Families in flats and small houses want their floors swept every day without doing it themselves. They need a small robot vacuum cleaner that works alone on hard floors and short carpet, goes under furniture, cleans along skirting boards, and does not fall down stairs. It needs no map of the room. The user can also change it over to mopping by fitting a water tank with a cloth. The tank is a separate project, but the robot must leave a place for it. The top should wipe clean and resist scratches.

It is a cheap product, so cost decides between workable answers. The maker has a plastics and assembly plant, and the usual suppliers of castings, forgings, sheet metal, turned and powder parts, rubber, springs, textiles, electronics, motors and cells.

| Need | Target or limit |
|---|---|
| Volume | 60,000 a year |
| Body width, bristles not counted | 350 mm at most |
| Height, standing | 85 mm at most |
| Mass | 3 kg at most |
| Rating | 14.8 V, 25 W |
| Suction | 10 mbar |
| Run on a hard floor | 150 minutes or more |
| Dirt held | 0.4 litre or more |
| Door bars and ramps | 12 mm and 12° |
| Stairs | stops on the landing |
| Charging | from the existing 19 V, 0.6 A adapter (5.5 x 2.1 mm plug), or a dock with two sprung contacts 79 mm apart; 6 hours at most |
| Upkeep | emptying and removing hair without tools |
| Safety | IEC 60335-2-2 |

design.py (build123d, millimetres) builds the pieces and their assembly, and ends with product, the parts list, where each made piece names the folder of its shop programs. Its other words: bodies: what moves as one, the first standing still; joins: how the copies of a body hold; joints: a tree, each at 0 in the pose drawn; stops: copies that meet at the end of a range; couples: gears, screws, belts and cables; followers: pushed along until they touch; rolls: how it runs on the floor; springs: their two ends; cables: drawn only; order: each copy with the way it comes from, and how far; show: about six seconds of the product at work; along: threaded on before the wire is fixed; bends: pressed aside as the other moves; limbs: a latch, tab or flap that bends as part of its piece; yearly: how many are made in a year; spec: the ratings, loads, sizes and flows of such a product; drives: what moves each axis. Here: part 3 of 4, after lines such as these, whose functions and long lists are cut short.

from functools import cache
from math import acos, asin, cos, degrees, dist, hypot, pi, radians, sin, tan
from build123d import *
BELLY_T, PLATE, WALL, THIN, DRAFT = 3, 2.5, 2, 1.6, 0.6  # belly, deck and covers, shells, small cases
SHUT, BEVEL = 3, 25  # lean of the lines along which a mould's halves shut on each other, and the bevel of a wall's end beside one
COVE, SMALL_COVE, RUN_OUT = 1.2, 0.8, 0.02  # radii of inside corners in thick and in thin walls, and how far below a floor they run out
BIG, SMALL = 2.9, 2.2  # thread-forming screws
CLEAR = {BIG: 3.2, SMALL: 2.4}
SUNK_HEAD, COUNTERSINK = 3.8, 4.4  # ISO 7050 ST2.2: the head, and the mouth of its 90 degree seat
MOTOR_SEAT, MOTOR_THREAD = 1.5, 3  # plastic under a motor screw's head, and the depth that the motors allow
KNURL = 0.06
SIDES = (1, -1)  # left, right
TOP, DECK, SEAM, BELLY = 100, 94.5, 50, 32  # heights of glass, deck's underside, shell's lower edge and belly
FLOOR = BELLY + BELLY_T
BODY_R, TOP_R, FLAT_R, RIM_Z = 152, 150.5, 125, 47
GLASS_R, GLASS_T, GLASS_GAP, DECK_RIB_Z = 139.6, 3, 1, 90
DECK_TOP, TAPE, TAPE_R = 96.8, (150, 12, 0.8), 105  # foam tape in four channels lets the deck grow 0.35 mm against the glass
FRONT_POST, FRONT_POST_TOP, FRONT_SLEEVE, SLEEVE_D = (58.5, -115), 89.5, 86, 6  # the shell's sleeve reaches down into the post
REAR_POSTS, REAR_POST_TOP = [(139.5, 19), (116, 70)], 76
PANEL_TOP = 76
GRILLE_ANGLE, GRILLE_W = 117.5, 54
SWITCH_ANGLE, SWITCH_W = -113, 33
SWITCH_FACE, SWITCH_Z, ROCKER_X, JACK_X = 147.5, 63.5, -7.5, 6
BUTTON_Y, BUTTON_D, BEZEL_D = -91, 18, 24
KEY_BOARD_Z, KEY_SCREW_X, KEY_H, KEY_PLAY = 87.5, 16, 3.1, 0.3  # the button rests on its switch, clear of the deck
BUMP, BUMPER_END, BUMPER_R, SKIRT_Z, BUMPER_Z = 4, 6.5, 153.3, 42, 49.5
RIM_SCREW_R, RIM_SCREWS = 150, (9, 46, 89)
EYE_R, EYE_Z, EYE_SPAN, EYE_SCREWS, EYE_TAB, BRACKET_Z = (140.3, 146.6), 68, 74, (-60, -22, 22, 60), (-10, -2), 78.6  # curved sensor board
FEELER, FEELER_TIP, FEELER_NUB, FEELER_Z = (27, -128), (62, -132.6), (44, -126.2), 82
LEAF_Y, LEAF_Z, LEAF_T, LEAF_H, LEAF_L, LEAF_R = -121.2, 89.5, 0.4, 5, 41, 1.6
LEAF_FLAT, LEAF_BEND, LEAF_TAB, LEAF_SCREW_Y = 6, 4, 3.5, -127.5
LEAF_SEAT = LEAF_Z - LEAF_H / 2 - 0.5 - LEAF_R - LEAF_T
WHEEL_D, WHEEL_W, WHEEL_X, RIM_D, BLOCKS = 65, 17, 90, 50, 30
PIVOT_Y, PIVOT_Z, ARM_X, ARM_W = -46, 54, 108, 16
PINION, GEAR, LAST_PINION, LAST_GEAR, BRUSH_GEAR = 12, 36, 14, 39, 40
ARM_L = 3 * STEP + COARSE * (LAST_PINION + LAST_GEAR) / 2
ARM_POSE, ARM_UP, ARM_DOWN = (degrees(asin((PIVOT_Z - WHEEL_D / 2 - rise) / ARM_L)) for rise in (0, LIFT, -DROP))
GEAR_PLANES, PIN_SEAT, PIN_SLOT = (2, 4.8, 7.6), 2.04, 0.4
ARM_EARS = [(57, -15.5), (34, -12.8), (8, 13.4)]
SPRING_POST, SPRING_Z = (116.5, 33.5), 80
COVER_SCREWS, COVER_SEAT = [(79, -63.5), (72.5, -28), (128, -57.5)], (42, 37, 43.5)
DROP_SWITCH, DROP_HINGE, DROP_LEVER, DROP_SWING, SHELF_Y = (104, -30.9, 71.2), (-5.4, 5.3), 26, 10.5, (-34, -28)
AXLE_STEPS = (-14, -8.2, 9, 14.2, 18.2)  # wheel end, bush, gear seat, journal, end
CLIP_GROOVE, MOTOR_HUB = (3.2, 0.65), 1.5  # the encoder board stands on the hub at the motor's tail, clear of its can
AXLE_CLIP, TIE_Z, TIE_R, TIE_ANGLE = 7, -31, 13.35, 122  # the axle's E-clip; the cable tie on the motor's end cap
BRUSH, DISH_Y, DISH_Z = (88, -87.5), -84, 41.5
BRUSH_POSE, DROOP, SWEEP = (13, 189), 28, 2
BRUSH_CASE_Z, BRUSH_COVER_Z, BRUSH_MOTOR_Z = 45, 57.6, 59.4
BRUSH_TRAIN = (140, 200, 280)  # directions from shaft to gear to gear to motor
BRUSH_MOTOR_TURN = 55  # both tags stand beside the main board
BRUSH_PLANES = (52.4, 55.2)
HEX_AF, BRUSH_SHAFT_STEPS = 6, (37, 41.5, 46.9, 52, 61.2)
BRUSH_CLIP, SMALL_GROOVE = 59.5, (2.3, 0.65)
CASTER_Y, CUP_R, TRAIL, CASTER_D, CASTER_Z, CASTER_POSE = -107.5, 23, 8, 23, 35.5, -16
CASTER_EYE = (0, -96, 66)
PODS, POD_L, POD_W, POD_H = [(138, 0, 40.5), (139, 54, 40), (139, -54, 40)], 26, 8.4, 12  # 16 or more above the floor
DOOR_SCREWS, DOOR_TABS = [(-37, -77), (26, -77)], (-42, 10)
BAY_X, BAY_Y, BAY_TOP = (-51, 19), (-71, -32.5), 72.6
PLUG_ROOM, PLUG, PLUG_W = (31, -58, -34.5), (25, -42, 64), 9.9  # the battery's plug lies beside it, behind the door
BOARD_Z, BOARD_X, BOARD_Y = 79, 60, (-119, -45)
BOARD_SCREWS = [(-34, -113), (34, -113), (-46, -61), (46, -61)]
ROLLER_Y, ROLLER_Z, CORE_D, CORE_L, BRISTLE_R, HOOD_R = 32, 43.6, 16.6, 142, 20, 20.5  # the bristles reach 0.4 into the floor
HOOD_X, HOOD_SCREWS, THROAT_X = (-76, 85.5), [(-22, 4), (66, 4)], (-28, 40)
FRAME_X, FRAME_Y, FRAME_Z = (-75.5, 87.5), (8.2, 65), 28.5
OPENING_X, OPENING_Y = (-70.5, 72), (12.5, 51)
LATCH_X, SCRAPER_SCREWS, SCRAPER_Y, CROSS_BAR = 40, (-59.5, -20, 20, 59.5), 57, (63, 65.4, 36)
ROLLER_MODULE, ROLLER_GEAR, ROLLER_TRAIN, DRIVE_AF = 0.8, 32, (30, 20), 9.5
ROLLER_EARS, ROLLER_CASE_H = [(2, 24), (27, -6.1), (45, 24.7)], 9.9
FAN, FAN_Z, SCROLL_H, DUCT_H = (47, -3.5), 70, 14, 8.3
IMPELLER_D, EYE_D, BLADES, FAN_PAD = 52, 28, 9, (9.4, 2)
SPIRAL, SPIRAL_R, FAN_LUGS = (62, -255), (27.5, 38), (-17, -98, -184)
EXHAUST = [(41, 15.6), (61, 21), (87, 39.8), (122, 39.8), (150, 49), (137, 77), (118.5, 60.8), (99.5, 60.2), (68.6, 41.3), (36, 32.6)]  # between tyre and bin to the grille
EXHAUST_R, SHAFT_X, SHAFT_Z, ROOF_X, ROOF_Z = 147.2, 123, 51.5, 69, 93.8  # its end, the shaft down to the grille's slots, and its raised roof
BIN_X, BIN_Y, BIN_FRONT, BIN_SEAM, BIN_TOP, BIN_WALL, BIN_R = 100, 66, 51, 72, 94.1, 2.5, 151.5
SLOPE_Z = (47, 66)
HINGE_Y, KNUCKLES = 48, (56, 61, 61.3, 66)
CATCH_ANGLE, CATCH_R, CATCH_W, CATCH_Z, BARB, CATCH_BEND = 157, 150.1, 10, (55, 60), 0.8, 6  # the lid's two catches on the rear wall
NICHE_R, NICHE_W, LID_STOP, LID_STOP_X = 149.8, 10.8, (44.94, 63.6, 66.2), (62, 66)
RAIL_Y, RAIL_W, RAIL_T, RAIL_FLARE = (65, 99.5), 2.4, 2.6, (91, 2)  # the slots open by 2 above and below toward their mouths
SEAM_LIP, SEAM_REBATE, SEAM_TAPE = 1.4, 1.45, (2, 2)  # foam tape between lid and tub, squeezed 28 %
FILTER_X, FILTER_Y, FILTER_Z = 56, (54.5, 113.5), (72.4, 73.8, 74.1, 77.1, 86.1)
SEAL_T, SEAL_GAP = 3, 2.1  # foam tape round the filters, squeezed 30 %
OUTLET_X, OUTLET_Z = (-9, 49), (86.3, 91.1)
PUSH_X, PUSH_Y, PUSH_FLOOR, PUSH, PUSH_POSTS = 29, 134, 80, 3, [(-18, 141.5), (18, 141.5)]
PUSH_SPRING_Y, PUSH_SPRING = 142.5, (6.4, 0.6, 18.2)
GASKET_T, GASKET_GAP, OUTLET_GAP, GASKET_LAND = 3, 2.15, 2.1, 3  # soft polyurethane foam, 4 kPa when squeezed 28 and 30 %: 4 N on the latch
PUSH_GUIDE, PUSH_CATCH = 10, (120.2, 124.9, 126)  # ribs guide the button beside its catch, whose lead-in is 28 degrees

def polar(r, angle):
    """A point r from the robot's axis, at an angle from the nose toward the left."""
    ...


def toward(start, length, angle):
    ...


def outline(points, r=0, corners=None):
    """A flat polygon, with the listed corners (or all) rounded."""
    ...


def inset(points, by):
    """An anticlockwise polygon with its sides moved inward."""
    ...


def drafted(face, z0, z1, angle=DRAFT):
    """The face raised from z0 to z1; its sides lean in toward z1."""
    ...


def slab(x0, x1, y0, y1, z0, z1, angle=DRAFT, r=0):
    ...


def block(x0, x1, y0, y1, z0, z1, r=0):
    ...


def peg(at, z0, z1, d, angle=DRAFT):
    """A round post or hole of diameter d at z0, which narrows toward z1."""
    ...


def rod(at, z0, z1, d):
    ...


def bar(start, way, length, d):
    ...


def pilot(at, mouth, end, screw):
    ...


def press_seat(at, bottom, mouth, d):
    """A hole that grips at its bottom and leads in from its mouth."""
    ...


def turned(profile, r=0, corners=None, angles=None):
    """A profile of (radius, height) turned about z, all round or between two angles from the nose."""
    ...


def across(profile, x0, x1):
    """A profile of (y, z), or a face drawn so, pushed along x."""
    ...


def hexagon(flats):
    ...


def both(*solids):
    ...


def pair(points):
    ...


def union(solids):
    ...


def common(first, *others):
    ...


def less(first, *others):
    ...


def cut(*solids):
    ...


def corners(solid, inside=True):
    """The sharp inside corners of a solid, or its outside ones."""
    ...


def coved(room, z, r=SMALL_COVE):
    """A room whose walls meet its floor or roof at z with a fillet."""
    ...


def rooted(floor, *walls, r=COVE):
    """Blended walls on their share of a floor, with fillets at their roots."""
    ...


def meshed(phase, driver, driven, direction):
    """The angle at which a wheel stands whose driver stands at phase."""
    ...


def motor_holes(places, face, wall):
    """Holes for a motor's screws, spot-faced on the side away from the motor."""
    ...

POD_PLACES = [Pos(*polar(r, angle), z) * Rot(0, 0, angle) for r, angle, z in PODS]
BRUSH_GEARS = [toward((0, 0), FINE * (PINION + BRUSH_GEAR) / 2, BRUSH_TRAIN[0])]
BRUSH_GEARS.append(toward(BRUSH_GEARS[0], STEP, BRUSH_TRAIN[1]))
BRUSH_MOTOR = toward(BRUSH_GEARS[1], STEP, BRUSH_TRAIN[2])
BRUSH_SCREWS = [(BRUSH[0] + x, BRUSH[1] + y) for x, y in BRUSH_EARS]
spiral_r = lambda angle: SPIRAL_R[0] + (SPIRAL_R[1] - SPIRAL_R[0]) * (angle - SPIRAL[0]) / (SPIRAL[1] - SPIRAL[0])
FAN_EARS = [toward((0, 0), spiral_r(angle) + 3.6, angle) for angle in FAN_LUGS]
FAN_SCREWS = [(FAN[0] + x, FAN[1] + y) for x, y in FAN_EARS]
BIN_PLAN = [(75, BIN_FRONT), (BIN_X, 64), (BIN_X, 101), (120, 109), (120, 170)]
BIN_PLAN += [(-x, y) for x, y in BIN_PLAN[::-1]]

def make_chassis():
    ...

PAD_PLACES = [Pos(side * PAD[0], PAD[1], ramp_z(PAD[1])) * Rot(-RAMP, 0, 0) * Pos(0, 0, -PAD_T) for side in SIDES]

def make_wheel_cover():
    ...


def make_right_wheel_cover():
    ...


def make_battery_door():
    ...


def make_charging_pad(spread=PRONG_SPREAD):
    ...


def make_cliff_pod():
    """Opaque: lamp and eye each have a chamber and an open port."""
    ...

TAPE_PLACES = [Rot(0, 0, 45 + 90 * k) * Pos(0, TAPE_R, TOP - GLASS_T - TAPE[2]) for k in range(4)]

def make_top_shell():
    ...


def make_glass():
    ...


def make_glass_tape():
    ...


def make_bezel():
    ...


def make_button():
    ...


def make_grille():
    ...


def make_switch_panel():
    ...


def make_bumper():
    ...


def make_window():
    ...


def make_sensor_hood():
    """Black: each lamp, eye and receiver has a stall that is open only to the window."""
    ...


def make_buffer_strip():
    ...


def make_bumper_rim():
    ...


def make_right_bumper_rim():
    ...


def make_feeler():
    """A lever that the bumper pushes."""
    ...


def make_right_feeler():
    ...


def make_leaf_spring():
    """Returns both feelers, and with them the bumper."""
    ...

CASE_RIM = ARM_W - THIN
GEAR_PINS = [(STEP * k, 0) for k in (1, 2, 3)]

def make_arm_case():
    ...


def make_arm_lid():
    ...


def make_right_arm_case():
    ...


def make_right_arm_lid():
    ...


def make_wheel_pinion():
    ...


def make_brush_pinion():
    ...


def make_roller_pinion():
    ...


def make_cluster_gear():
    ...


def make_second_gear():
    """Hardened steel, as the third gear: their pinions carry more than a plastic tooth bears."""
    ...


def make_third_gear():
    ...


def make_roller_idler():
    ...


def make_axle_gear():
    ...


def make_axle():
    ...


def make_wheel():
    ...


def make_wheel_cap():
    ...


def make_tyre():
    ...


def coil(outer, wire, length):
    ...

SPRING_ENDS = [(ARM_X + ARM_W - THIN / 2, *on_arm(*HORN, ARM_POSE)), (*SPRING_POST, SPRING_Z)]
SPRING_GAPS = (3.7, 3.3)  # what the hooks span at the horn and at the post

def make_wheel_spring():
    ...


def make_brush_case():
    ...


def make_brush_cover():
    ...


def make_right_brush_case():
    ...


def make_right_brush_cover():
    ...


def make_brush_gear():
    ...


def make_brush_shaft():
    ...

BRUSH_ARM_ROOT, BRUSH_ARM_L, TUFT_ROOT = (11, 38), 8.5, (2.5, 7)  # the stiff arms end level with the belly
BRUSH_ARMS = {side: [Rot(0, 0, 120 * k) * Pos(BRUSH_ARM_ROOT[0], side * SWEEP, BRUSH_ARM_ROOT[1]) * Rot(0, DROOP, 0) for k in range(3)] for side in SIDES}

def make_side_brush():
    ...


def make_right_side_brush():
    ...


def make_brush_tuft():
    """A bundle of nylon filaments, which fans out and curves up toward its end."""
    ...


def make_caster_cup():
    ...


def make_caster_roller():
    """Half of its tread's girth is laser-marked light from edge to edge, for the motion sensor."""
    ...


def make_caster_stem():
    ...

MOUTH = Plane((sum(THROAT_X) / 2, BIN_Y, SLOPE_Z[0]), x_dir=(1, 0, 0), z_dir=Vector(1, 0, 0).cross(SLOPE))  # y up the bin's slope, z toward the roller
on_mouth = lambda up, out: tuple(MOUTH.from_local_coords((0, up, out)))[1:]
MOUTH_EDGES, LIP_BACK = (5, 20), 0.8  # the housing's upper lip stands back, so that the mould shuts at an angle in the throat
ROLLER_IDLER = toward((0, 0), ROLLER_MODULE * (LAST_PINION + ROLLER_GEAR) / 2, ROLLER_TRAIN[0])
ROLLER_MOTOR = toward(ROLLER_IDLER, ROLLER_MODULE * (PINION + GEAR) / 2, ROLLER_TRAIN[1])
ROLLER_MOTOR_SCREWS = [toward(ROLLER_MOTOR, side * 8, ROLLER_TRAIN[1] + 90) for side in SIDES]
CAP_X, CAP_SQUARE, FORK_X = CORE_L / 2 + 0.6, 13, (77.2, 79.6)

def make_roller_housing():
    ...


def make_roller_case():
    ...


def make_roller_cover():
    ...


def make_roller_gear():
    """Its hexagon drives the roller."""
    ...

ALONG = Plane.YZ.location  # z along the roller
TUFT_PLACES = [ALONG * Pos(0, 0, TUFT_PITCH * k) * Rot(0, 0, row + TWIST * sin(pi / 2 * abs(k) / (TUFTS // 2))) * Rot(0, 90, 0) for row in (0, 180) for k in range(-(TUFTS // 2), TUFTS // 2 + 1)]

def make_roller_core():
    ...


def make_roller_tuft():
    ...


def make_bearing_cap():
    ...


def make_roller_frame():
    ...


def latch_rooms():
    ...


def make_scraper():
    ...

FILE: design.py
def make_scraper_bar():
    z = FRAME_Z + 2.8
    with BuildPart() as clamp:
        add([slab(OPENING_X[0] + 2, OPENING_X[1] - 3.5, 52, 58.4, z, z + 2), *(peg((x, SCRAPER_Y), z, z + 5.6, 4.7) for x in SCRAPER_SCREWS)])
        add(slab(OPENING_X[0] + 2.2, OPENING_X[1] - 3.7, 52.4, 54, z + 1, FLOOR - 0.2))  # closes the gap under the housing's rear wall
        cut(*latch_rooms(), *(pilot((x, SCRAPER_Y), z, z + 5.7, SMALL) for x in SCRAPER_SCREWS))
    return clamp.part


# Fan, about its own axis

def exhaust(grow, z0, z1, angle=DRAFT, start=0, end=EXHAUST_R):
    """The passage from the spiral to the grille, grown by a wall, from an x and up to a radius of the robot."""
    walls = drafted(outline(inset(EXHAUST, -grow)), z0, z1, angle)
    return common(walls, slab(start - grow, 200, -50, 150, z0, z1, angle), peg((0, 0), z0, z1, 2 * end, angle)).moved(Pos(-FAN[0], -FAN[1]))


def volute(grow, z0, z1, angle=DRAFT, end=EXHAUST_R):
    """The spiral chamber and its exhaust, grown by a wall."""
    spots = [toward((0, 0), spiral_r(a) + grow, a) for a in (SPIRAL[0] + (SPIRAL[1] - SPIRAL[0]) * k / 8 for k in range(9))]
    arcs = [Edge.make_three_point_arc(*spots[:3])]
    for spot in spots[4::2]:
        arcs.append(Edge.make_tangent_arc(arcs[-1] @ 1, arcs[-1] % 1, spot))
    face = Face(Wire([*arcs, *Wire.make_polygon([spots[-1], (0, IMPELLER_D / 2 + grow), spots[0]], close=False).edges()]))
    return [drafted(face if face.normal_at().Z > 0 else -face, z0, z1, angle), exhaust(grow, z0, z1, angle, end=end)]


def scroll_room():
    foot = SHAFT_Z - FAN_Z + THIN
    return [*(coved(room, THIN) for room in volute(0, SCROLL_H, THIN, end=200)), coved(exhaust(0, SCROLL_H, foot, start=SHAFT_X, end=200), foot)]


@cache
def make_fan_scroll():
    with BuildPart() as scroll:
        add([*volute(THIN, SCROLL_H, 0), exhaust(THIN, SCROLL_H, SHAFT_Z - FAN_Z, start=SHAFT_X), *(peg(at, SCROLL_H, 0, 6.6) for at in FAN_EARS)])
        cut(*scroll_room(), *(peg(at, 0, SCROLL_H, CLEAR[BIG], -DRAFT) for at in FAN_EARS))
        cut(rod((0, 0), -1, 3, 8.1), *motor_holes([(8, 0), (-8, 0)], 0, THIN))
    return scroll.part


DUCT_MOUTH = BIN_FRONT - OUTLET_GAP - FAN[1]


def duct(grow, z0, z1, angle=DRAFT, past=0):
    """From the fan's eye to the bin's outlet."""
    left, right, r = OUTLET_X[0] - FAN[0] - grow, OUTLET_X[1] - FAN[0] + grow, EYE_D / 2 + 2 + grow
    plan = [toward((0, 0), r - 0.2, 220), toward((0, 0), r - 0.2, 15), (right, DUCT_MOUTH - 8), (right, DUCT_MOUTH + past), (left, DUCT_MOUTH + past), (left, DUCT_MOUTH - 8)]
    return [peg((0, 0), z0, z1, 2 * r, angle), drafted(outline(plan), z0, z1, angle)]


@cache
def make_fan_cover():
    roof, skirt = ROOF_Z - FAN_Z - SCROLL_H, PANEL_TOP - 2 - FAN_Z - SCROLL_H
    with BuildPart() as cover:
        add([*volute(THIN, 0, 1.8, 0), *(rod(at, 0, 1.8, 6.6) for at in FAN_EARS), *duct(THIN, 0, DUCT_H)])
        add(common(rooted(block(-100, 100, -100, 100, -1, 1.8), *duct(THIN, 0, DUCT_H), r=SMALL_COVE), volute(THIN, 0, DUCT_H, 0)[0]))
        add([exhaust(THIN - 0.05, 1, roof, start=ROOF_X, end=EXHAUST_R - 0.05), exhaust(-0.15, 0.5, skirt, start=SHAFT_X, end=EXHAUST_R - 0.1)])  # the exhaust's roof, and a skirt that shuts its end above the grille
        cut(coved(exhaust(-0.2, 0, roof - THIN, start=ROOF_X, end=EXHAUST_R - 1.8), roof - THIN), exhaust(1, skirt - 1, 0, start=SHAFT_X, end=EXHAUST_R - 1.68))
        cut(coved(union(duct(0, DUCT_H, 1.8, past=5)), 1.8), rod((0, 0), -1, 3, EYE_D), *(rod(at, -1, 3, CLEAR[BIG]) for at in FAN_EARS))
    return cover.part


def make_duct_lid():
    with BuildPart() as lid:
        add(duct(THIN - 0.1, 0, THIN, 0))
        add(less(union(duct(-0.1, -1, 0, 0, -3)), *duct(-1.3, -2, 1, 0, 5)))  # lip that locates it for welding
    return lid.part


def make_impeller():
    r = IMPELLER_D / 2
    with BuildPart() as impeller:
        add(turned([(0, 0), (r, 0), (r, 1.2), (6, 1.2), (3, 3.2), (2.6, 6), (0, 6)]))
        back, front = ([toward((0, 0), radius, angle + lead / radius) for radius, angle in ((12, 0), (19, 32), (r - 0.4, 52))] for lead in (0, 135))
        blade = Face(Wire([Edge.make_three_point_arc(*back), Edge.make_line(back[2], front[2]), Edge.make_three_point_arc(*front[::-1]), Edge.make_line(front[0], back[0])]))
        blade = drafted(blade if blade.normal_at().Z > 0 else -blade, 1, 7, 1.2)
        add([Rot(0, 0, 360 * k / BLADES) * blade for k in range(BLADES)])
        cut(*press_seat((0, 0), 6, 0, 1.98))
    return impeller.part


def make_impeller_shroud():
    r = IMPELLER_D / 2
    with BuildPart() as shroud:
        with BuildSketch(Plane.XZ):
            Polygon((EYE_D / 2 - 1, 0), (r - 0.3, 0), (r - 0.3, -0.6), (r + 0.6, -0.6), (r + 0.6, 1.2), (EYE_D / 2 + 0.4, 1.2), (EYE_D / 2 + 0.2, 2.2), (EYE_D / 2 - 1, 2.2), align=None)
        revolve(axis=Axis.Z)
    return shroud.part


def make_fan_pad():
    with BuildPart() as pad:
        Cylinder(FAN_PAD[0] / 2, FAN_PAD[1], align=(Align.CENTER, Align.CENTER, Align.MIN))
        Hole(CLEAR[BIG] / 2)
    return pad.part


# Dust bin

def bin_form(wall):
    """The tub's outside, or with a wall its room: flat floor, conical rim, a front that leans over the roller, and a grip in the rear."""
    top, rise = BIN_SEAM + bool(wall), (RIM_Z - BELLY) / (BODY_R - FLAT_R)
    round_back = turned([(0, BELLY + wall), (FLAT_R - wall / 4, BELLY + wall), (BIN_R - 0.3 - wall, BELLY + (BIN_R - 0.3 - FLAT_R) * rise + wall * 0.58), (BIN_R - wall, top), (0, top)])
    front = across(inset([(BIN_Y + 0.2, 25), (180, 25), (180, 90), (BIN_FRONT - 0.2, 90), (BIN_FRONT + 0.07, SLOPE_Z[1]), (BIN_Y, SLOPE_Z[0])], wall), -130, 130)
    plan = drafted(outline(inset([(x, y - 3 * (y == BIN_FRONT)) for x, y in BIN_PLAN], wall)), BIN_SEAM + 1.5, 25)
    grip = common(drafted(outline(inset([(-24, 121.5), (24, 121.5), (41, 150), (-41, 150)], -wall)), 54 + wall, 25, -DRAFT), peg((0, 0), 55 + wall, 24, 2 * (148.3 + wall), -DRAFT))
    grip = less(grip, peg((0, 0), 55 + wall, 24, 2 * (129.5 - wall)))
    return less(common(round_back, front, plan), grip)


def knuckle(x0, x1, z):
    """A hinge eye with its web to the front wall."""
    return union([bar((x0, HINGE_Y, BIN_SEAM), (1, 0, 0), x1 - x0, 5.2), block(x0, x1, HINGE_Y, BIN_FRONT + 1, BIN_SEAM, z)])


def at_catches(solid):
    """A shape drawn on +x, turned to each of the lid's catches."""
    return both(Rot(0, 0, CATCH_ANGLE - 90) * solid)


def niches(wall=0):
    """Where the catches lie, flush with the tub's rear; with a wall, what the tub keeps round them."""
    return at_catches(slab(NICHE_R - wall, 160, -NICHE_W / 2 - wall, NICHE_W / 2 + wall, BIN_SEAM + bool(wall), 25, -DRAFT))


def radial(profile, width):
    """A profile of (radius, height) on +x, pushed to both sides."""
    return Solid.extrude(outline(profile).moved(Plane.XZ.offset(width / 2).location), (0, width, 0))


def rearward(width, z0, z1, end=160):
    """Eyes and barbs run straight to the rear, the way that the moulds' slides draw."""
    x, y = polar(CATCH_R + BARB / 2, CATCH_ANGLE)
    return both(block(x - width / 2, x + width / 2, y - 4, end, z0, z1))


def tub_barbs():
    """Their lead-in is 15 degrees; a fingernail under the tongue's end frees them."""
    ledge, tip = CATCH_Z[1], CATCH_R + BARB
    profile = [(NICHE_R - 1, ledge), (tip, ledge), (tip, ledge + 0.6), (NICHE_R - 0.3, ledge + 0.6 + (tip - NICHE_R + 0.3) / tan(radians(15))), (NICHE_R - 1, ledge + 1)]
    return [common(barb, strip) for barb, strip in zip(at_catches(radial(profile, CATCH_W)), rearward(CATCH_W - 5.8, ledge - 1, BIN_SEAM))]


def catch_eyes(end=160):
    return rearward(CATCH_W - 5, CATCH_Z[1] - 0.1, CATCH_Z[1] + 6, end)


def lid_catch():
    """A tongue of the lid's wall, with a bevelled end."""
    inner, outer, end = CATCH_R, BIN_R - 0.15, CATCH_Z[0]
    tongue = radial([(inner, BIN_SEAM + 0.5), (inner + 0.16, end + 1.5), (inner + 0.5, end), (outer - 0.05, end), (outer + 0.05, BIN_SEAM + 0.5)], 2 * CATCH_W)
    return common(tongue, slab(140, 160, -CATCH_W / 2, CATCH_W / 2, BIN_SEAM + 1, end - 1))


def bin_rail():
    """Its nose is bevelled below and outside."""
    (front, rear), edge, foot = RAIL_Y, BIN_X + RAIL_W, BIN_SEAM - RAIL_T
    side = across([(front, BIN_SEAM), (front, foot + 1.4), (front + 4, foot), (rear, foot), (rear, BIN_SEAM)], BIN_X - 2, edge + 1)
    return common(side, drafted(outline([(BIN_X - 1, front), (BIN_X + 0.4, front), (edge, front + 4), (edge, rear), (BIN_X - 1, rear)]), foot - 1, BIN_SEAM + 1, 0))


@cache
def make_bin():
    room = bin_form(BIN_WALL).solid()
    room = room.fillet(COVE, [e for e in corners(room, inside=False) if e.center().Z < BIN_SEAM])
    with BuildPart() as tub:
        add(bin_form(0))
        fillet(corners(tub.solid()), COVE)
        # hinge eyes, and the stops that the open lid leans on
        add(both(knuckle(*KNUCKLES[:2], BIN_SEAM - 2.6), slab(KNUCKLES[1] - 2.6, KNUCKLES[1] - 0.1, 46.6, 55, BIN_SEAM - 1, LID_STOP[1]),
                 block(*LID_STOP_X, LID_STOP[0], 54, *LID_STOP[1:]), bin_rail()))
        cut(less(room, *niches(BIN_WALL - 0.5)), *niches(), peg((0, 88), BELLY, BELLY + 0.6, 6, 40))  # with the dimple in its floor
        cut(slab(*THROAT_X, on_mouth(MOUTH_EDGES[1], 0)[0], on_mouth(MOUTH_EDGES[0], 0)[0], SLOPE_Z[0], 70, -DRAFT, 2))
        add(tub_barbs())
        cut(*both(bar((KNUCKLES[0] - 1, HINGE_Y, BIN_SEAM), (1, 0, 0), 7, 2.2)))
    return tub.part


def seam_band(outer, inner, z0, z1):
    """A band along the seam between lid and tub, between two depths from their outside."""
    plan = lambda depth: common(drafted(outline(inset([(x, y - 3 * (y == BIN_FRONT)) for x, y in BIN_PLAN], depth)), z0, z1, 0), block(-130, 130, BIN_FRONT + depth, 180, z0, z1), rod((0, 0), z0, z1, 2 * (BIN_R - depth)))
    return less(plan(outer), plan(inner))


def make_seam_seal():
    top = BIN_SEAM + SEAM_REBATE
    with BuildPart() as seal:
        add(seam_band(SEAM_LIP, SEAM_LIP + SEAM_TAPE[0], top - SEAM_TAPE[1], top))
    return seal.part


def lid_form(wall):
    foot, top = BIN_SEAM - bool(wall), BIN_TOP - wall
    plan = common(drafted(outline(inset([(x, y - 3 * (y == BIN_FRONT)) for x, y in BIN_PLAN], wall)), foot, top), slab(-130, 130, BIN_FRONT + wall, 180, foot, top + 1), peg((0, 0), foot, top + 1, 2 * (BIN_R - wall), 1.2))
    pocket = slab(-PUSH_X - 0.5 - wall, PUSH_X + 0.5 + wall, PUSH_Y - 0.5 - wall, 170, PUSH_FLOOR - wall, 99, -DRAFT, 4 + wall)
    return less(plan, pocket if wall else coved(pocket, PUSH_FLOOR, 0.5), slab(-6.5 - wall, 6.5 + wall, 119.5 - wall, 140, 88.4 - wall, 99, -DRAFT))


@cache
def make_bin_lid():
    with BuildPart() as lid:
        add(lid_form(0))
        add(both(knuckle(*KNUCKLES[2:], BIN_SEAM + 3)))
        # the filter's box, with ribs that leave a clean room above it
        box = slab(-FILTER_X - 1.5, FILTER_X + 1.5, 40, FILTER_Y[1] + 1.5, FILTER_Z[0], BIN_TOP, -DRAFT, 3.5)
        room = less(lid_form(BIN_WALL), box).solid()
        cut(room.fillet(SMALL_COVE, [e for e in corners(room, inside=False) if e.center().Z > BIN_SEAM + 1]))
        ribs = [slab(x - 0.7, x + 0.7, 62, 120, FILTER_Z[4], BIN_TOP, -DRAFT) for x in (-48, -18, 18, 51)]
        cut(coved(less(slab(-FILTER_X, FILTER_X, *FILTER_Y, BIN_SEAM - 1, BIN_TOP - BIN_WALL, r=2), *ribs), BIN_TOP - BIN_WALL))
        cut(block(*OUTLET_X, 45, 56, *OUTLET_Z), *both(bar((KNUCKLES[2] - 1, HINGE_Y, BIN_SEAM), (1, 0, 0), 7, 1.99)))
        cut(seam_band(SEAM_LIP, SEAM_LIP + SEAM_TAPE[0] + 0.4, BIN_SEAM - 1, BIN_SEAM + SEAM_REBATE))  # rebate for the seal
        add([peg((0, PUSH_SPRING_Y), PUSH_FLOOR - 1, PUSH_FLOOR + 3, 4.4), *at_catches(lid_catch())])
        add(both(slab(PUSH_GUIDE - 1, PUSH_GUIDE + 1, PUSH_Y - 1.5, PUSH_Y + 0.15, PUSH_FLOOR - 1, BIN_TOP - 0.2)))  # guides that take the latch's pull
        cut(*catch_eyes(), *(rod(at, 75, 85, 4.7) for at in PUSH_POSTS))
    return lid.part


@cache
def make_release_button():
    foot, under, (tip, crest, face) = PUSH_FLOOR + PUSH, TOP - 1.8, PUSH_CATCH
    with BuildPart() as button:
        add(common(slab(-PUSH_X, PUSH_X, PUSH_Y, 170, foot, TOP + 1, r=3.6), turned([(0, foot), (BIN_R - 0.1, foot), (TOP_R + 0.2, TOP), (0, TOP)], 2.5, [2])))
        hollow = slab(-PUSH_X + THIN, PUSH_X - THIN, PUSH_Y + THIN, 170, foot - 1, under, r=2), peg((0, 0), foot - 2, under, 2 * (BIN_R - 1.8), 2.4)
        cut(coved(common(*hollow), under), release_gap())
        # tongue and catch, guide posts and the spring's spigot
        add(across([(PUSH_Y + 1, 91.6), (PUSH_Y + 1, 93.6), (face, 93.6), (face - 0.3, 96.6), (crest, 96.6), (tip, 94.1), (tip, 91.6)], -6, 6))
        add([peg(at, PUSH_FLOOR - BIN_WALL, under + 1, 4.4, -DRAFT) for at in PUSH_POSTS] + [peg((0, PUSH_SPRING_Y), under + 1, under - 3, 4.4)])
        cut(*(pilot(at, PUSH_FLOOR - BIN_WALL, 94, SMALL) for at in PUSH_POSTS))
    return button.part


def release_gap():
    """The button's front wall is left out below its tongue, so that it bears on the guides at the catch's height."""
    return slab(-PUSH_GUIDE - 2, PUSH_GUIDE + 2, 110, PUSH_Y + 4, 91.6, 70, -SHUT)


def make_release_spring():
    return coil(*PUSH_SPRING)


FILTER_SIZE = (2 * FILTER_X, FILTER_Y[1] - FILTER_Y[0])


def filter_sheet(margin, thickness):
    with BuildPart() as sheet:
        with BuildSketch():
            RectangleRounded(FILTER_SIZE[0] - 2 * margin, FILTER_SIZE[1] - 2 * margin, 2)
        extrude(amount=thickness)
    return sheet.part


def make_filter_frame():
    with BuildPart() as frame:
        add(filter_sheet(SEAL_GAP, 3))
        cut(filter_sheet(SEAL_GAP + 1.4, 3).moved(Pos(0, 0, FILTER_Z[1] - FILTER_Z[0])))
        with BuildSketch():
            with GridLocations(34, 25, 3, 2):
                RectangleRounded(31, 22, 2)
        extrude(amount=3, mode=Mode.SUBTRACT)
        add(slab(-12, 12, 24.6, 26.6, 0.5, -7))  # pull tab
    return frame.part


def make_screen():
    return filter_sheet(SEAL_GAP + 1.6, FILTER_Z[2] - FILTER_Z[1])


def make_foam_filter():
    return filter_sheet(SEAL_GAP + 1.6, FILTER_Z[3] - FILTER_Z[2])


def make_hepa_filter():
    height = FILTER_Z[4] - FILTER_Z[3]
    with BuildPart() as hepa:
        add(filter_sheet(SEAL_GAP, height))
        with BuildSketch(Plane.XZ):
            with GridLocations(5, 1, 20, 1):
                Polygon((-2, height), (0, 1.5), (2, height), align=None)
        extrude(amount=FILTER_SIZE[1] / 2 - 4, both=True, mode=Mode.SUBTRACT)
    return hepa.part


def make_filter_seal():
    """It leaves no way round the filters, and holds them in the lid with 10 N."""
    with BuildPart() as seal:
        add(filter_sheet(0.08, 12))
        cut(filter_sheet(SEAL_T, 12))
    return seal.part

def gasket(width, height):
    with BuildPart() as foam:
        with BuildSketch():
            RectangleRounded(width + 2 * GASKET_LAND, height + 2 * GASKET_LAND, 2)
            RectangleRounded(width, height, 1, mode=Mode.SUBTRACT)
        extrude(amount=GASKET_T)
    return foam.part


MOUTH_SIZE = (THROAT_X[1] - THROAT_X[0], MOUTH_EDGES[1] - MOUTH_EDGES[0])
OUTLET_SIZE = (OUTLET_X[1] - OUTLET_X[0], OUTLET_Z[1] - OUTLET_Z[0])


def make_mouth_gasket():
    return gasket(*MOUTH_SIZE)


def make_outlet_gasket():
    return gasket(*OUTLET_SIZE)



MAIN_OUTLINE = [(-50, BOARD_Y[0]), (50, BOARD_Y[0]), (50, -108), (BOARD_X, -102), (BOARD_X, BOARD_Y[1]), (-BOARD_X, BOARD_Y[1]), (-BOARD_X, -102), (-50, -108)]
CLIFF_SIZE, KEY_SIZE, ENCODER_D, TERMINAL_X = (24, 8), (42, 20), 25, 9
SIDE_SOCKETS = {"wheel": -55, "drop": -68, "cliff": -77, "brush": -90}  # along both side edges of the main board
REAR_SOCKETS = {"jack": -44, "pads": -34.5, "roller": -25, "fan": -13, "rocker": 0, "battery": 13}
FRONT_SOCKETS = {"bumper": -12, "caster": 7, "cliff": 16}
SOCKET_PEG = (4.6, 3)  # from the edge, and the hole, for a Micro-Fit header
KEY_SOCKET, CLIFF_SOCKET, BEAM = (-26, -94), 5.5, (18, -104.5)
ENCODER_HOLES = [toward((0, 0), 10.5, 246 + 12 * k) for k in range(5)]


def board(face, thickness, holes):
    with BuildPart() as laminate:
        extrude(face, thickness)
        cut(*(rod(at, -1, 3, d) for at, d in holes))
    return laminate.part


def rectangle(size):
    return [(x * size[0] / 2, y * size[1] / 2) for x, y in ((-1, -1), (1, -1), (1, 1), (-1, 1))]


def make_main_board():
    pegs = [((REAR_SOCKETS[name], BOARD_Y[1] - SOCKET_PEG[0]), SOCKET_PEG[1]) for name in ("battery", "rocker")]
    return board(outline(MAIN_OUTLINE), 1.6, [(at, CLEAR[SMALL]) for at in BOARD_SCREWS] + pegs)


def make_cliff_board():
    return board(outline(rectangle(CLIFF_SIZE)), 1.2, [((0, 0), CLEAR[SMALL])])


def make_key_board():
    return board(outline(rectangle(KEY_SIZE)), 1.2, [((side * KEY_SCREW_X, 0), CLEAR[SMALL]) for side in SIDES])


def make_encoder_board():
    return board(Face(Wire.make_circle(ENCODER_D / 2)), 1.2, [((0, 0), 4.2), *(((side * TERMINAL_X, 0), 2.2) for side in SIDES)])


def make_bumper_board():
    start, end = EYE_TAB
    rim = lambda r, *angles: [polar(r, angle) for angle in angles]
    tab = Wire.make_polygon([polar(EYE_R[0], end), *rim(EYE_R[0] - 4, end - 1, start + 1), polar(EYE_R[0], start)], close=False)  # for the socket
    face = Face(Wire([Edge.make_three_point_arc(*rim(EYE_R[1], -EYE_SPAN, 0, EYE_SPAN)), *tab.edges(),
                      *(Edge.make_three_point_arc(*rim(EYE_R[0], a, (a + b) / 2, b)) for a, b in ((-EYE_SPAN, start), (end, EYE_SPAN))),
                      *(Edge.make_line(*(polar(r, side * EYE_SPAN) for r in EYE_R)) for side in SIDES)]))
    return board(face if face.normal_at().Z > 0 else -face, 1.2, [(polar(sum(EYE_R) / 2, angle), CLEAR[SMALL]) for angle in EYE_SCREWS])


# Bought parts

@cache
def screw(d, length, head=None):
    """A pan head with a cross recess; thread-forming screws are pointed."""
    across_head, high = head or (1.9 * d, 0.83 * d)
    point = 0.3 if head else 0.8 * d
    with BuildPart() as part:
        add(turned([(0, -length), (d / 2 - (0.3 if head else 0.4 * d), -length), (d / 2, point - length), (d / 2, 0), (across_head / 2, 0), (across_head / 2, high * 0.55), (across_head / 3, high), (0, high)]))
        cut(*(Rot(0, 0, turn) * block(-d / 2, d / 2, -d / 9, d / 9, high * 0.45, high + 1) for turn in (0, 90)))
    return part.part


def sunk_screw(length):
    """A countersunk thread-forming screw with a cross recess; its length includes the head."""
    r, head, rim = SMALL / 2, SUNK_HEAD / 2, (COUNTERSINK - SUNK_HEAD) / 2
    with BuildPart() as part:
        add(turned([(0, -length), (0.2 * r, -length), (r, 1.6 * r - length), (r, r - COUNTERSINK / 2), (head, -rim), (head, 0), (0, 0)]))
        cut(*(Rot(0, 0, turn) * block(-0.9, 0.9, -0.25, 0.25, -0.9, 1) for turn in (0, 90)))
    return part.part


def machine_screw(length):
    return screw(2.5, length, (5, 2.1))


def ring(outer, bore, height):
    with BuildPart() as part:
        Cylinder(outer / 2, height, align=(Align.CENTER, Align.CENTER, Align.MIN))
        Hole(bore / 2)
    return part.part


def dowel(d, length):
    with BuildPart() as pin:
        Cylinder(d / 2, length, align=(Align.CENTER, Align.CENTER, Align.MIN))
        chamfer(pin.edges().filter_by(GeomType.CIRCLE), d / 10)
    return pin.part


def knurled(shaft, d, z0, z1):
    """A pin or shaft with a straight knurl between two heights."""
    with BuildPart() as part:
        add([shaft, drafted(outline([toward((0, 0), (d + KNURL * (1 if k % 2 else -1)) / 2, 15 * k) for k in range(24)]), z0, z1, 0)])
    return part.part


def motor_can(d, length, pilot_size, pitch, shaft, vents=False, tags=2):
    """Its face lies on z = 0, with two M2.5 holes on x; the shaft points to +z."""
    with BuildPart() as can:
        add(turned([(0, 0), (d / 2, 0), (d / 2, 3 - length), (d / 2 - 0.5, 3 - length), (d / 2 - 0.5, -length), (4, -length), (4, -length - MOTOR_HUB), (0, -length - MOTOR_HUB)], 0.9, [1]))
        add([rod((0, 0), 0, pilot_size[1], pilot_size[0]), *both(block(TERMINAL_X - 0.2, TERMINAL_X + 0.2, -1, 1, -length - tags, -length))])
        cut(rod((0, 0), -length - 2, 3, shaft + 0.06), *both(rod((pitch / 2, 0), -MOTOR_THREAD, 0, 2.5)))
        if vents:
            cut(*(block(-5, 5, side * (d / 2 - 1.6), side * d, 4 - length, 6.5 - length) for side in SIDES))
    return can.part


WHEEL_MOTOR_L, BRUSH_MOTOR_L, ROLLER_MOTOR_L, FAN_MOTOR_L = 32.6, 17.5, 37.8, 20
PACK = (68, 37, 37.4)


def make_battery():
    with BuildPart() as pack:
        Box(*PACK, align=(Align.CENTER, Align.CENTER, Align.MIN))
        fillet(pack.edges().filter_by(Axis.X), 8)
    return pack.part


def make_battery_socket():
    half = PLUG_W / 2
    with BuildPart() as socket:
        add([block(-half, half, -3, 3, -11, 6), block(-half - 0.8, half + 0.8, -4, 4, -1.5, 0), across([(-2.9, -8), (-3.5, -8), (-2.9, -10)], -1.5, 1.5)])
        add([across([(side * 2.9, PLATE + 0.02), (side * 3.6, PLATE + 0.02), (side * 2.9, 5.5)], -2, 2) for side in SIDES])  # snap wings
        cut(block(0.6 - half, half - 0.6, -2.3, 2.3, -12, -3))
    return socket.part


def make_battery_plug():
    half = PLUG_W / 2
    with BuildPart() as plug:
        add([block(0.65 - half, half - 0.65, -2.25, 2.25, -12, -3), block(-half, half, -4.4, 3, -18, -11)])
        add(across([(-4.4, -12), (-3.6, -12), (-3.6, -7.95), (-3.05, -7.95), (-3.6, -6.4), (-4.4, -6.4)], -1.5, 1.5))  # latch
    return plug.part


def make_cable_tie():
    """Drawn round the motor's end cap, over the wheel lead's five wires."""
    with BuildPart() as tie:
        add([rod((0, 0), -1.25, 1.25, 2 * TIE_R + 2), block(10, TIE_R + 2.5, -3.7, 3.7, -1.25, 1.25, 1.2)])
        add([Rot(0, 0, -40) * block(TIE_R + 0.6, TIE_R + 4, -2.5, 2.5, -2.35, 2.35)])
        cut(rod((0, 0), -4, 4, 2 * TIE_R), block(10, TIE_R + 1.55, -2.7, 2.7, -4, 4, 0.4))
    return tie.part


def make_drop_switch():
    with BuildPart() as case:
        add([block(-6.4, 6.4, -1.5, 5, 0, 5.8), *(block(x - 0.6, x + 0.6, -5, -1.5, 2.65, 3.15) for x in (-5.08, 0, 5.08))])
        add([block(-6.2, -4.6, 5, 6, z, z + 1.1) for z in (0.1, 4.6)])
        cut(*both(rod((3.25, 0), -1, 7, 2)), rod(DROP_HINGE, 0.5, 5.3, 0.7))
    return case.part


def make_drop_lever():
    with BuildPart() as lever:
        add([rod(DROP_HINGE, 0.55, 5.25, 0.6), Pos(*DROP_HINGE) * Rot(0, 0, 2) * block(0, DROP_LEVER, -0.15, 0.15, 1.3, 4.5)])
    return lever.part


def make_rocker_case():
    with BuildPart() as case:
        add([block(-5.25, 5.25, -7.5, 7.5, 0, 1.5), block(-4.2, 4.2, -6.7, 6.7, -10.5, 0), *(block(-1.4, 1.4, y - 0.25, y + 0.25, -16.5, -10.5) for y in (0, 5))])
        add([across([(side * 6.6, -THIN - 0.02), (side * 7.15, -THIN - 0.02), (side * 6.6, -6)], -2, 2) for side in SIDES])  # snap wings
        cut(block(-3.4, 3.4, -5.8, 5.8, -3, 2), bar((-3.9, 0, 0), (1, 0, 0), 7.8, 1.6))
    return case.part


def make_rocker():
    with BuildPart() as rocker:
        add([across([(-5.3, -0.6), (5.3, -0.6), (5.3, 2.6), (0, 2), (-5.3, 2.6)], -3.3, 3.3), bar((-3.85, 0, 0), (1, 0, 0), 7.7, 1.5)])
    return rocker.part


def make_jack():
    with BuildPart() as jack:
        add(turned([(0, -13), (3.25, -13), (3.25, -8), (4, -8), (4, 0), (5, 0), (5, 2), (2.85, 2), (2.85, -7), (1, -7), (1, 0.5), (0, 0.5)]))
    return jack.part


def make_jack_nut():
    with BuildPart() as nut:
        extrude(hexagon(13), 4)
        Hole(4)
    return nut.part


def make_tact_switch():
    with BuildPart() as case:
        add(block(-3, 3, -3, 3, 0, 2))
        cut(rod((0, 0), 0.95, 2, 3.1))
    return case.part


def e_clip(outer, bore):
    mouth = 0.4 * bore
    with BuildPart() as clip:
        add(ring(outer, bore, 0.6))
        cut(drafted(outline([(0, -mouth), (0, mouth), (1, mouth), (4, mouth + 0.9), (4, -mouth - 0.9), (1, -mouth)]), -1, 1, 0))
    return clip.part


# Where the pieces stand

def downward(at, z):
    return Pos(*at, z)


def upward(at, z):
    return Pos(*at, z) * Rot(180, 0, 0)


ARMS = [Plane((side * ARM_X, PIVOT_Y, PIVOT_Z), x_dir=(0, *toward((0, 0), 1, -ARM_POSE)), z_dir=(side, 0, 0)).location for side in SIDES]
ARM_PHASES = [0]
for driver, driven in ((PINION, GEAR),) * 3 + ((LAST_PINION, LAST_GEAR),):
    ARM_PHASES.append(meshed(ARM_PHASES[-1], driver, driven, 0))
ARM_GEARS = [[arm * Pos(*at, z) * Rot(0, 0, phase) for at, z, phase in zip(GEAR_PINS, GEAR_PLANES, ARM_PHASES[1:])] for arm in ARMS]
AXLES = [arm * Pos(ARM_L, 0) * Rot(0, 0, ARM_PHASES[-1]) for arm in ARMS]
WHEELS = [axle * Pos(0, 0, WHEEL_X - ARM_X) for axle in AXLES]
ENCODERS = [arm * Rot(0, 0, 90) * Pos(0, 0, -WHEEL_MOTOR_L - MOTOR_HUB) * Rot(180, 0, 0) for arm in ARMS]
TIES = [arm * Pos(0, 0, TIE_Z) * Rot(90 - 90 * side, 0, 0) * Rot(0, 0, TIE_ANGLE) for side, arm in zip(SIDES, ARMS)]
DROP_SWITCHES = [Pos(*DROP_SWITCH) * Pos(0, 0, 5.8) * Rot(180, 0, 0), Pos(-DROP_SWITCH[0], *DROP_SWITCH[1:]) * Rot(0, 0, 180)]
SPRING_LINES = [[Vector(side * x, y, z) for x, y, z in SPRING_ENDS] for side in SIDES]
SPRINGS = [Plane(a, z_dir=b - a).location * Pos(0, 0, SPRING_GAPS[0]) for a, b in SPRING_LINES]

BRUSHES = [Pos(side * BRUSH[0], BRUSH[1]) for side in SIDES]
BRUSH_HUBS = [place * Rot(0, 0, pose) for place, pose in zip(BRUSHES, BRUSH_POSE)]
BRUSH_AXES, BRUSH_MOTORS = [], []
for side, place, phase in zip(SIDES, BRUSHES, BRUSH_POSE):
    BRUSH_AXES.append([])
    for (x, y), way, driver in zip([*BRUSH_GEARS, BRUSH_MOTOR], BRUSH_TRAIN, (BRUSH_GEAR, GEAR, GEAR)):
        phase = meshed(phase, driver, PINION, 90 + side * (way - 90))
        BRUSH_AXES[-1].append(place * Pos(side * x, y) * Rot(0, 0, phase))
    BRUSH_MOTORS.append(place * Pos(side * BRUSH_MOTOR[0], BRUSH_MOTOR[1], BRUSH_MOTOR_Z) * Rot(0, 0, side * BRUSH_MOTOR_TURN) * Rot(180, 0, 0))
BRUSH_TUFTS = [hub * arm * Pos(BRUSH_ARM_L, 0) for side, hub in zip(SIDES, BRUSH_HUBS) for arm in BRUSH_ARMS[side]]

CASTER = Pos(0, CASTER_Y) * Rot(0, 0, CASTER_POSE)
CASTER_AXLE = CASTER * Pos(0, TRAIL, CASTER_Z) * Rot(0, 90, 0)
CLIFF_BOARDS = [*(place * Pos(0, 0, POD_H) for place in POD_PLACES), Pos(*CASTER_EYE)]

ROLLER = Pos(0, ROLLER_Y, ROLLER_Z)
GEARBOX = Plane((HOOD_X[0], ROLLER_Y, ROLLER_Z), x_dir=(0, -1, 0), z_dir=(-1, 0, 0)).location
IDLER_PHASE = meshed(0, ROLLER_GEAR, LAST_PINION, ROLLER_TRAIN[0])
IDLER = GEARBOX * Pos(*ROLLER_IDLER) * Rot(0, 0, IDLER_PHASE)
ROLLER_ROTOR = GEARBOX * Pos(*ROLLER_MOTOR) * Rot(0, 0, meshed(IDLER_PHASE, GEAR, PINION, ROLLER_TRAIN[1]))
SCROLL = Pos(*FAN, FAN_Z)
FILTERS = Pos(0, sum(FILTER_Y) / 2)
SWITCH_PANEL = Rot(0, 0, SWITCH_ANGLE) * Rot(90, 0, 0)
ROCKER, JACK = (SWITCH_PANEL * Pos(x, SWITCH_Z, SWITCH_FACE) for x in (ROCKER_X, JACK_X))
LEAF = Pos(0, LEAF_Y, LEAF_Z) * Rot(90, 0, 0)
OUTLET = Pos(0, BIN_FRONT, BIN_SEAM) * Rot(90 - DRAFT, 0, 0) * Pos(sum(OUTLET_X) / 2, sum(OUTLET_Z) / 2 - BIN_SEAM)

if __name__ == "__main__":
    pod, pad, cliff_board, feeler_washer = make_cliff_pod(), make_charging_pad(), make_cliff_board(), ring(6, 2.7, 0.5)
    wheel_motor, wheel_rotor = motor_can(27.7, WHEEL_MOTOR_L, (8, THIN), 16, 2.3, True, 4), knurled(rod((0, 0), -WHEEL_MOTOR_L - 7.5, 5.2, 2.3), 2.3, 2, 4.6)
    brush_motor, brush_rotor = motor_can(32, BRUSH_MOTOR_L, (6.2, 1.9), 22, 2), knurled(rod((0, 0), -BRUSH_MOTOR_L, 7, 2), 2, 4.1, 6.7)
    wheel_pinion, brush_pinion, axle_gear, brush_gear = make_wheel_pinion(), make_brush_pinion(), make_axle_gear(), make_brush_gear()
    cluster_gear, second_gear, third_gear = make_cluster_gear(), make_second_gear(), make_third_gear()
    axle, wheel, wheel_cap, tyre, wheel_spring = make_axle(), make_wheel(), make_wheel_cap(), make_tyre(), make_wheel_spring()
    encoder_board, magnet, drop_switch, drop_lever = make_encoder_board(), ring(16, 2.36, 2.4), make_drop_switch(), make_drop_lever()
    axle_bush, lid_bush, brush_bush, hinge_pin = ring(9, 5, 8), ring(6, 3, 4), ring(9, 5, 5), knurled(dowel(2, 10), 2, 5.6, 9.6)
    arm_pin, brush_pin, cable_tie = knurled(dowel(2, 16), 2, 0.2, 1.8), knurled(dowel(2, 14), 2, 0.2, 1.6), make_cable_tie()
    clip, small_clip = e_clip(7, CLIP_GROOVE[0]), e_clip(6, SMALL_GROOVE[0])
    brush_shaft, brush_tuft, roller_tuft, fan_pad = make_brush_shaft(), make_brush_tuft(), make_roller_tuft(), make_fan_pad()
    middle, long = screw(SMALL, 6.5), screw(SMALL, 9.5)
    assembly = Compound(children=[
        Location() * make_chassis(),  # Chassis-1
        Location() * make_top_shell(),  # Top shell-1
        Pos(0, 0, TOP - GLASS_T) * make_glass(),  # Glass plate-1
        *[place * make_glass_tape() for place in TAPE_PLACES],  # Glass tape
        Pos(0, BUTTON_Y, DECK_TOP) * make_bezel(),  # Bezel-1
        Pos(0, BUTTON_Y, DECK) * make_button(),  # Button-1
        Pos(0, BUTTON_Y, KEY_BOARD_Z) * make_key_board(),  # Key board-1
        Pos(0, BUTTON_Y, KEY_BOARD_Z + 1.2) * make_tact_switch(),  # Tact switch-1
        Pos(0, BUTTON_Y, KEY_BOARD_Z + 2.4) * rod((0, 0), 0, KEY_H - 1.2, 3),  # Tact plunger-1
        *[upward(at, KEY_BOARD_Z) * middle for at in pair([(KEY_SCREW_X, BUTTON_Y)])],  # Key board screw
        *[upward(at, FRONT_SLEEVE - PLATE) * screw(BIG, 9.5) for at in pair([FRONT_POST])],  # Front shell screw
        *[upward(at, REAR_POST_TOP - 2.2) * screw(BIG, 9.5) for at in pair(REAR_POSTS)],  # Rear shell screw
        Rot(0, 0, GRILLE_ANGLE) * Rot(90, 0, 0) * make_grille(),  # Grille-1
        SWITCH_PANEL * make_switch_panel(),  # Switch panel-1
        ROCKER * make_rocker_case(),  # Power switch-1
        ROCKER * make_rocker(),  # Rocker-1
        JACK * make_jack(),  # Charging socket-1
        JACK * Pos(0, 0, -THIN - 4) * Rot(0, 0, 30) * make_jack_nut(),  # Socket nut-1
        Location() * make_bumper(),  # Bumper-1
        Location() * make_window(),  # Window-1
        Location() * make_buffer_strip(),  # Buffer strip-1
        Location() * make_bumper_rim(),  # Left bumper rim-1
        Location() * make_right_bumper_rim(),  # Right bumper rim-1
        *[upward(at, SKIRT_Z + 2.4) * long for at in pair([polar(RIM_SCREW_R, angle) for angle in RIM_SCREWS])],  # Rim screw
        Location() * make_sensor_hood(),  # Sensor hood-1
        Pos(0, 0, EYE_Z) * make_bumper_board(),  # Bumper board-1
        *[upward(polar(sum(EYE_R) / 2, angle), EYE_Z) * middle for angle in EYE_SCREWS],  # Bumper board screw
        Pos(*FEELER, FEELER_Z) * make_feeler(),  # Left feeler-1
        Pos(-FEELER[0], FEELER[1], FEELER_Z) * make_right_feeler(),  # Right feeler-1
        *[downward(at, FEELER_Z + 4.2) * feeler_washer for at in pair([FEELER])],  # Feeler washer
        *[downward(at, FEELER_Z + 4.7) * middle for at in pair([FEELER])],  # Feeler screw
        LEAF * make_leaf_spring(),  # Leaf spring-1
        downward((0, LEAF_SCREW_Y), LEAF_SEAT + LEAF_T) * middle,  # Leaf screw-1
        Pos(0, 0, BOARD_Z) * make_main_board(),  # Main board-1
        *[downward(at, BOARD_Z + 1.6) * middle for at in BOARD_SCREWS],  # Main board screw
        Pos(sum(BAY_X) / 2, sum(BAY_Y) / 2, FLOOR) * make_battery(),  # Battery-1
        Pos(*PLUG) * make_battery_socket(),  # Battery socket-1
        Pos(*PLUG) * make_battery_plug(),  # Battery plug-1
        Location() * make_battery_door(),  # Battery door-1
        *[upward(at, BELLY + 1.2) * middle for at in DOOR_SCREWS],  # Door screw
        *[place * pad for place in PAD_PLACES],  # Charging pad
        *[place * pod for place in POD_PLACES],  # Cliff pod
        *[place * cliff_board for place in CLIFF_BOARDS],  # Floor sensor board
        *[place * Pos(0, 0, 1.2) * middle for place in CLIFF_BOARDS],  # Floor sensor screw
        CASTER * make_caster_cup(),  # Caster cup-1
        CASTER * make_caster_stem(),  # Caster stem-1
        CASTER_AXLE * make_caster_roller(),  # Caster roller-1
        CASTER_AXLE * Pos(0, 0, -18) * knurled(dowel(2, 36), 2, 32, 35.6),  # Caster pin-1
        ARMS[0] * make_arm_case(),  # Left arm case-1
        ARMS[1] * make_right_arm_case(),  # Right arm case-1
        ARMS[0] * Pos(0, 0, CASE_RIM) * make_arm_lid(),  # Left arm lid-1
        ARMS[1] * Pos(0, 0, CASE_RIM) * make_right_arm_lid(),  # Right arm lid-1
        *[arm * Pos(u, side * v, ARM_W) * long for side, arm in zip(SIDES, ARMS) for u, v in ARM_EARS],  # Arm screw
        *[arm * Rot(0, 0, 90) * wheel_motor for arm in ARMS],  # Wheel motor
        *[arm * wheel_rotor for arm in ARMS],  # Wheel rotor
        *[arm * Pos(0, v, MOTOR_SEAT) * machine_screw(4) for arm in ARMS for v in (8, -8)],  # Wheel motor screw
        *[place * encoder_board for place in ENCODERS],  # Encoder board
        *[place * Pos(0, 0, 3.4) * magnet for place in ENCODERS],  # Encoder magnet
        *[place * cable_tie for place in TIES],  # Cable tie
        *[arm * Pos(0, 0, GEAR_PLANES[0] - 0.1) * wheel_pinion for arm in ARMS],  # Wheel pinion
        *[places[0] * cluster_gear for places in ARM_GEARS],  # Arm gear
        *[places[1] * second_gear for places in ARM_GEARS],  # Second gear
        *[places[2] * third_gear for places in ARM_GEARS],  # Third gear
        *[arm * Pos(*at) * arm_pin for arm in ARMS for at in GEAR_PINS],  # Arm pin
        *[place * Pos(0, 0, AXLE_STEPS[2]) * axle_gear for place in AXLES],  # Axle gear
        *[place * axle for place in AXLES],  # Axle
        *[place * Pos(0, 0, AXLE_CLIP + 0.02) * clip for place in AXLES],  # Axle clip
        *[place * Pos(0, 0, -8) * axle_bush for place in AXLES],  # Axle bush
        *[place * Pos(0, 0, CASE_RIM) * lid_bush for place in AXLES],  # Lid bush
        *[place * wheel for place in WHEELS],  # Wheel
        *[place * Pos(0, 0, WHEEL_W - 3) * wheel_cap for place in WHEELS],  # Wheel cap
        *[place * tyre for place in WHEELS],  # Tyre
        *[place * upward((0, 0), AXLE_STEPS[0] - 2) * machine_screw(6) for place in AXLES],  # Wheel screw
        Location() * make_wheel_cover(),  # Left wheel cover-1
        Location() * make_right_wheel_cover(),  # Right wheel cover-1
        *[upward(at, z - 1.6) * middle for at, z in zip(pair(COVER_SCREWS), COVER_SEAT * 2)],  # Cover screw
        *[place * wheel_spring for place in SPRINGS],  # Wheel spring
        *[downward(at, SPRING_Z + 0.4) * screw(BIG, 9.5) for at in pair([SPRING_POST])],  # Spring screw
        *[place * drop_switch for place in DROP_SWITCHES],  # Drop switch
        *[place * drop_lever for place in DROP_SWITCHES],  # Drop lever
        BRUSHES[0] * make_brush_case(),  # Left brush case-1
        BRUSHES[1] * make_right_brush_case(),  # Right brush case-1
        BRUSHES[0] * make_brush_cover(),  # Left brush cover-1
        BRUSHES[1] * make_right_brush_cover(),  # Right brush cover-1
        *[downward(at, BRUSH_MOTOR_Z) * long for at in pair(BRUSH_SCREWS)],  # Brush cover screw
        *[place * brush_motor for place in BRUSH_MOTORS],  # Brush motor
        *[place * brush_rotor for place in BRUSH_MOTORS],  # Brush rotor
        *[place * Pos(x, 0, MOTOR_SEAT) * machine_screw(4) for place in BRUSH_MOTORS for x in (11, -11)],  # Brush motor screw
        *[axes[2] * Pos(0, 0, BRUSH_PLANES[1] - 2.6) * brush_pinion for axes in BRUSH_AXES],  # Brush pinion
        *[place * upward((0, 0), z) * cluster_gear for axes in BRUSH_AXES for place, z in zip(axes, BRUSH_PLANES)],  # Brush cluster
        *[place * Pos(0, 0, BRUSH_CASE_Z) * brush_pin for axes in BRUSH_AXES for place in axes[:2]],  # Brush pin
        *[hub * Pos(0, 0, BRUSH_SHAFT_STEPS[2]) * brush_gear for hub in BRUSH_HUBS],  # Brush gear
        *[hub * brush_shaft for hub in BRUSH_HUBS],  # Brush shaft
        *[place * Pos(0, 0, BRUSH_CLIP + 0.02) * Rot(0, 0, 90 + 90 * side) * small_clip for side, place in zip(SIDES, BRUSHES)],  # Shaft clip
        *[place * Pos(0, 0, DISH_Z + 0.2) * brush_bush for place in BRUSHES],  # Brush bush
        BRUSH_HUBS[0] * make_side_brush(),  # Left side brush-1
        BRUSH_HUBS[1] * make_right_side_brush(),  # Right side brush-1
        *[place * brush_tuft for place in BRUSH_TUFTS],  # Brush tuft
        Location() * make_roller_housing(),  # Roller housing-1
        *[downward(at, 42) * middle for at in HOOD_SCREWS],  # Housing screw
        MOUTH.location * Pos(0, sum(MOUTH_EDGES) / 2, GASKET_GAP - GASKET_T) * make_mouth_gasket(),  # Mouth gasket-1
        GEARBOX * make_roller_case(),  # Roller case-1
        GEARBOX * Pos(0, 0, ROLLER_CASE_H) * make_roller_cover(),  # Roller cover-1
        *[GEARBOX * Pos(*at, ROLLER_CASE_H + THIN) * sunk_screw(19) for at in ROLLER_EARS[:2]],  # Gearbox screw
        GEARBOX * Pos(*ROLLER_EARS[2], ROLLER_CASE_H + THIN) * sunk_screw(6.5),  # Roller cover screw-1
        GEARBOX * Pos(*ROLLER_MOTOR) * Rot(0, 0, ROLLER_TRAIN[1] + 90) * motor_can(27.7, ROLLER_MOTOR_L, (10, 2), 16, 2.3),  # Roller motor-1
        ROLLER_ROTOR * knurled(rod((0, 0), -ROLLER_MOTOR_L, 9.5, 2.3), 2.3, 5.8, 9.3),  # Roller rotor-1
        *[GEARBOX * Pos(*at, MOTOR_SEAT) * machine_screw(4) for at in ROLLER_MOTOR_SCREWS],  # Roller motor screw

        ROLLER_ROTOR * Pos(0, 0, 5.7) * make_roller_pinion(),  # Roller pinion-1
        IDLER * upward((0, 0), ROLLER_CASE_H - 0.25) * make_roller_idler(),  # Roller idler-1
        IDLER * knurled(dowel(3, 12), 3, 0.3, 1.5),  # Idler pin-1
        GEARBOX * Pos(0, 0, 2) * make_roller_gear(),  # Roller gear-1
        GEARBOX * Pos(0, 0, ROLLER_CASE_H + THIN - 16) * knurled(dowel(3, 16), 3, 11, 15.6),  # Roller pin-1
        ROLLER * make_roller_core(),  # Roller core-1
        *[ROLLER * place * roller_tuft for place in TUFT_PLACES],  # Roller tuft
        ROLLER * ALONG * Pos(0, 0, CORE_L / 2 - 5) * ring(11, 7, 5),  # Bearing outer ring-1
        ROLLER * ALONG * Pos(0, 0, CORE_L / 2 - 5) * ring(6.9, 5, 5),  # Bearing inner ring-1
        ROLLER * ALONG * Pos(0, 0, CAP_X) * make_bearing_cap(),  # Bearing cap-1
        Location() * make_roller_frame(),  # Roller frame-1
        Location() * make_scraper(),  # Scraper-1
        Location() * make_scraper_bar(),  # Scraper bar-1
        *[upward((x, SCRAPER_Y), FRAME_Z + 0.8) * middle for x in SCRAPER_SCREWS],  # Scraper screw
        SCROLL * make_fan_scroll(),  # Fan scroll-1
        SCROLL * motor_can(27, FAN_MOTOR_L, (8, THIN), 16, 2),  # Fan motor-1
        SCROLL * knurled(rod((0, 0), -FAN_MOTOR_L, 10, 2), 2, 7.7, 9.8),  # Fan rotor-1
        *[SCROLL * Pos(x, 0, MOTOR_SEAT) * machine_screw(4) for x in (8, -8)],  # Fan motor screw
        SCROLL * Pos(0, 0, 4.2) * make_impeller(),  # Impeller-1
        SCROLL * Pos(0, 0, 11.2) * make_impeller_shroud(),  # Impeller shroud-1
        SCROLL * Pos(0, 0, SCROLL_H) * make_fan_cover(),  # Fan cover-1
        SCROLL * Pos(0, 0, SCROLL_H + DUCT_H) * make_duct_lid(),  # Duct lid-1
        *[downward(at, FAN_Z - 1.8) * fan_pad for at in FAN_SCREWS],  # Fan pad
        *[downward(at, FAN_Z + SCROLL_H + 1.8) * screw(BIG, 25) for at in FAN_SCREWS],  # Fan screw
        Location() * make_bin(),  # Bin-1
        Location() * make_bin_lid(),  # Bin lid-1
        *[Pos(side * KNUCKLES[0], HINGE_Y, BIN_SEAM) * Rot(0, side * 90, 0) * hinge_pin for side in SIDES],  # Hinge pin
        Location() * make_seam_seal(),  # Seam seal-1
        OUTLET * make_outlet_gasket(),  # Outlet gasket-1
        FILTERS * Pos(0, 0, FILTER_Z[0]) * make_filter_frame(),  # Filter frame-1
        FILTERS * Pos(0, 0, FILTER_Z[1]) * make_screen(),  # Screen-1
        FILTERS * Pos(0, 0, FILTER_Z[2]) * make_foam_filter(),  # Foam filter-1
        FILTERS * Pos(0, 0, FILTER_Z[3]) * make_hepa_filter(),  # HEPA filter-1
        FILTERS * Pos(0, 0, FILTER_Z[0]) * make_filter_seal(),  # Filter seal-1
        Location() * make_release_button(),  # Release button-1
        Pos(0, PUSH_SPRING_Y, PUSH_FLOOR) * make_release_spring(),  # Release spring-1
        *[upward(at, PUSH_FLOOR - BIN_WALL) * feeler_washer for at in PUSH_POSTS],  # Release washer
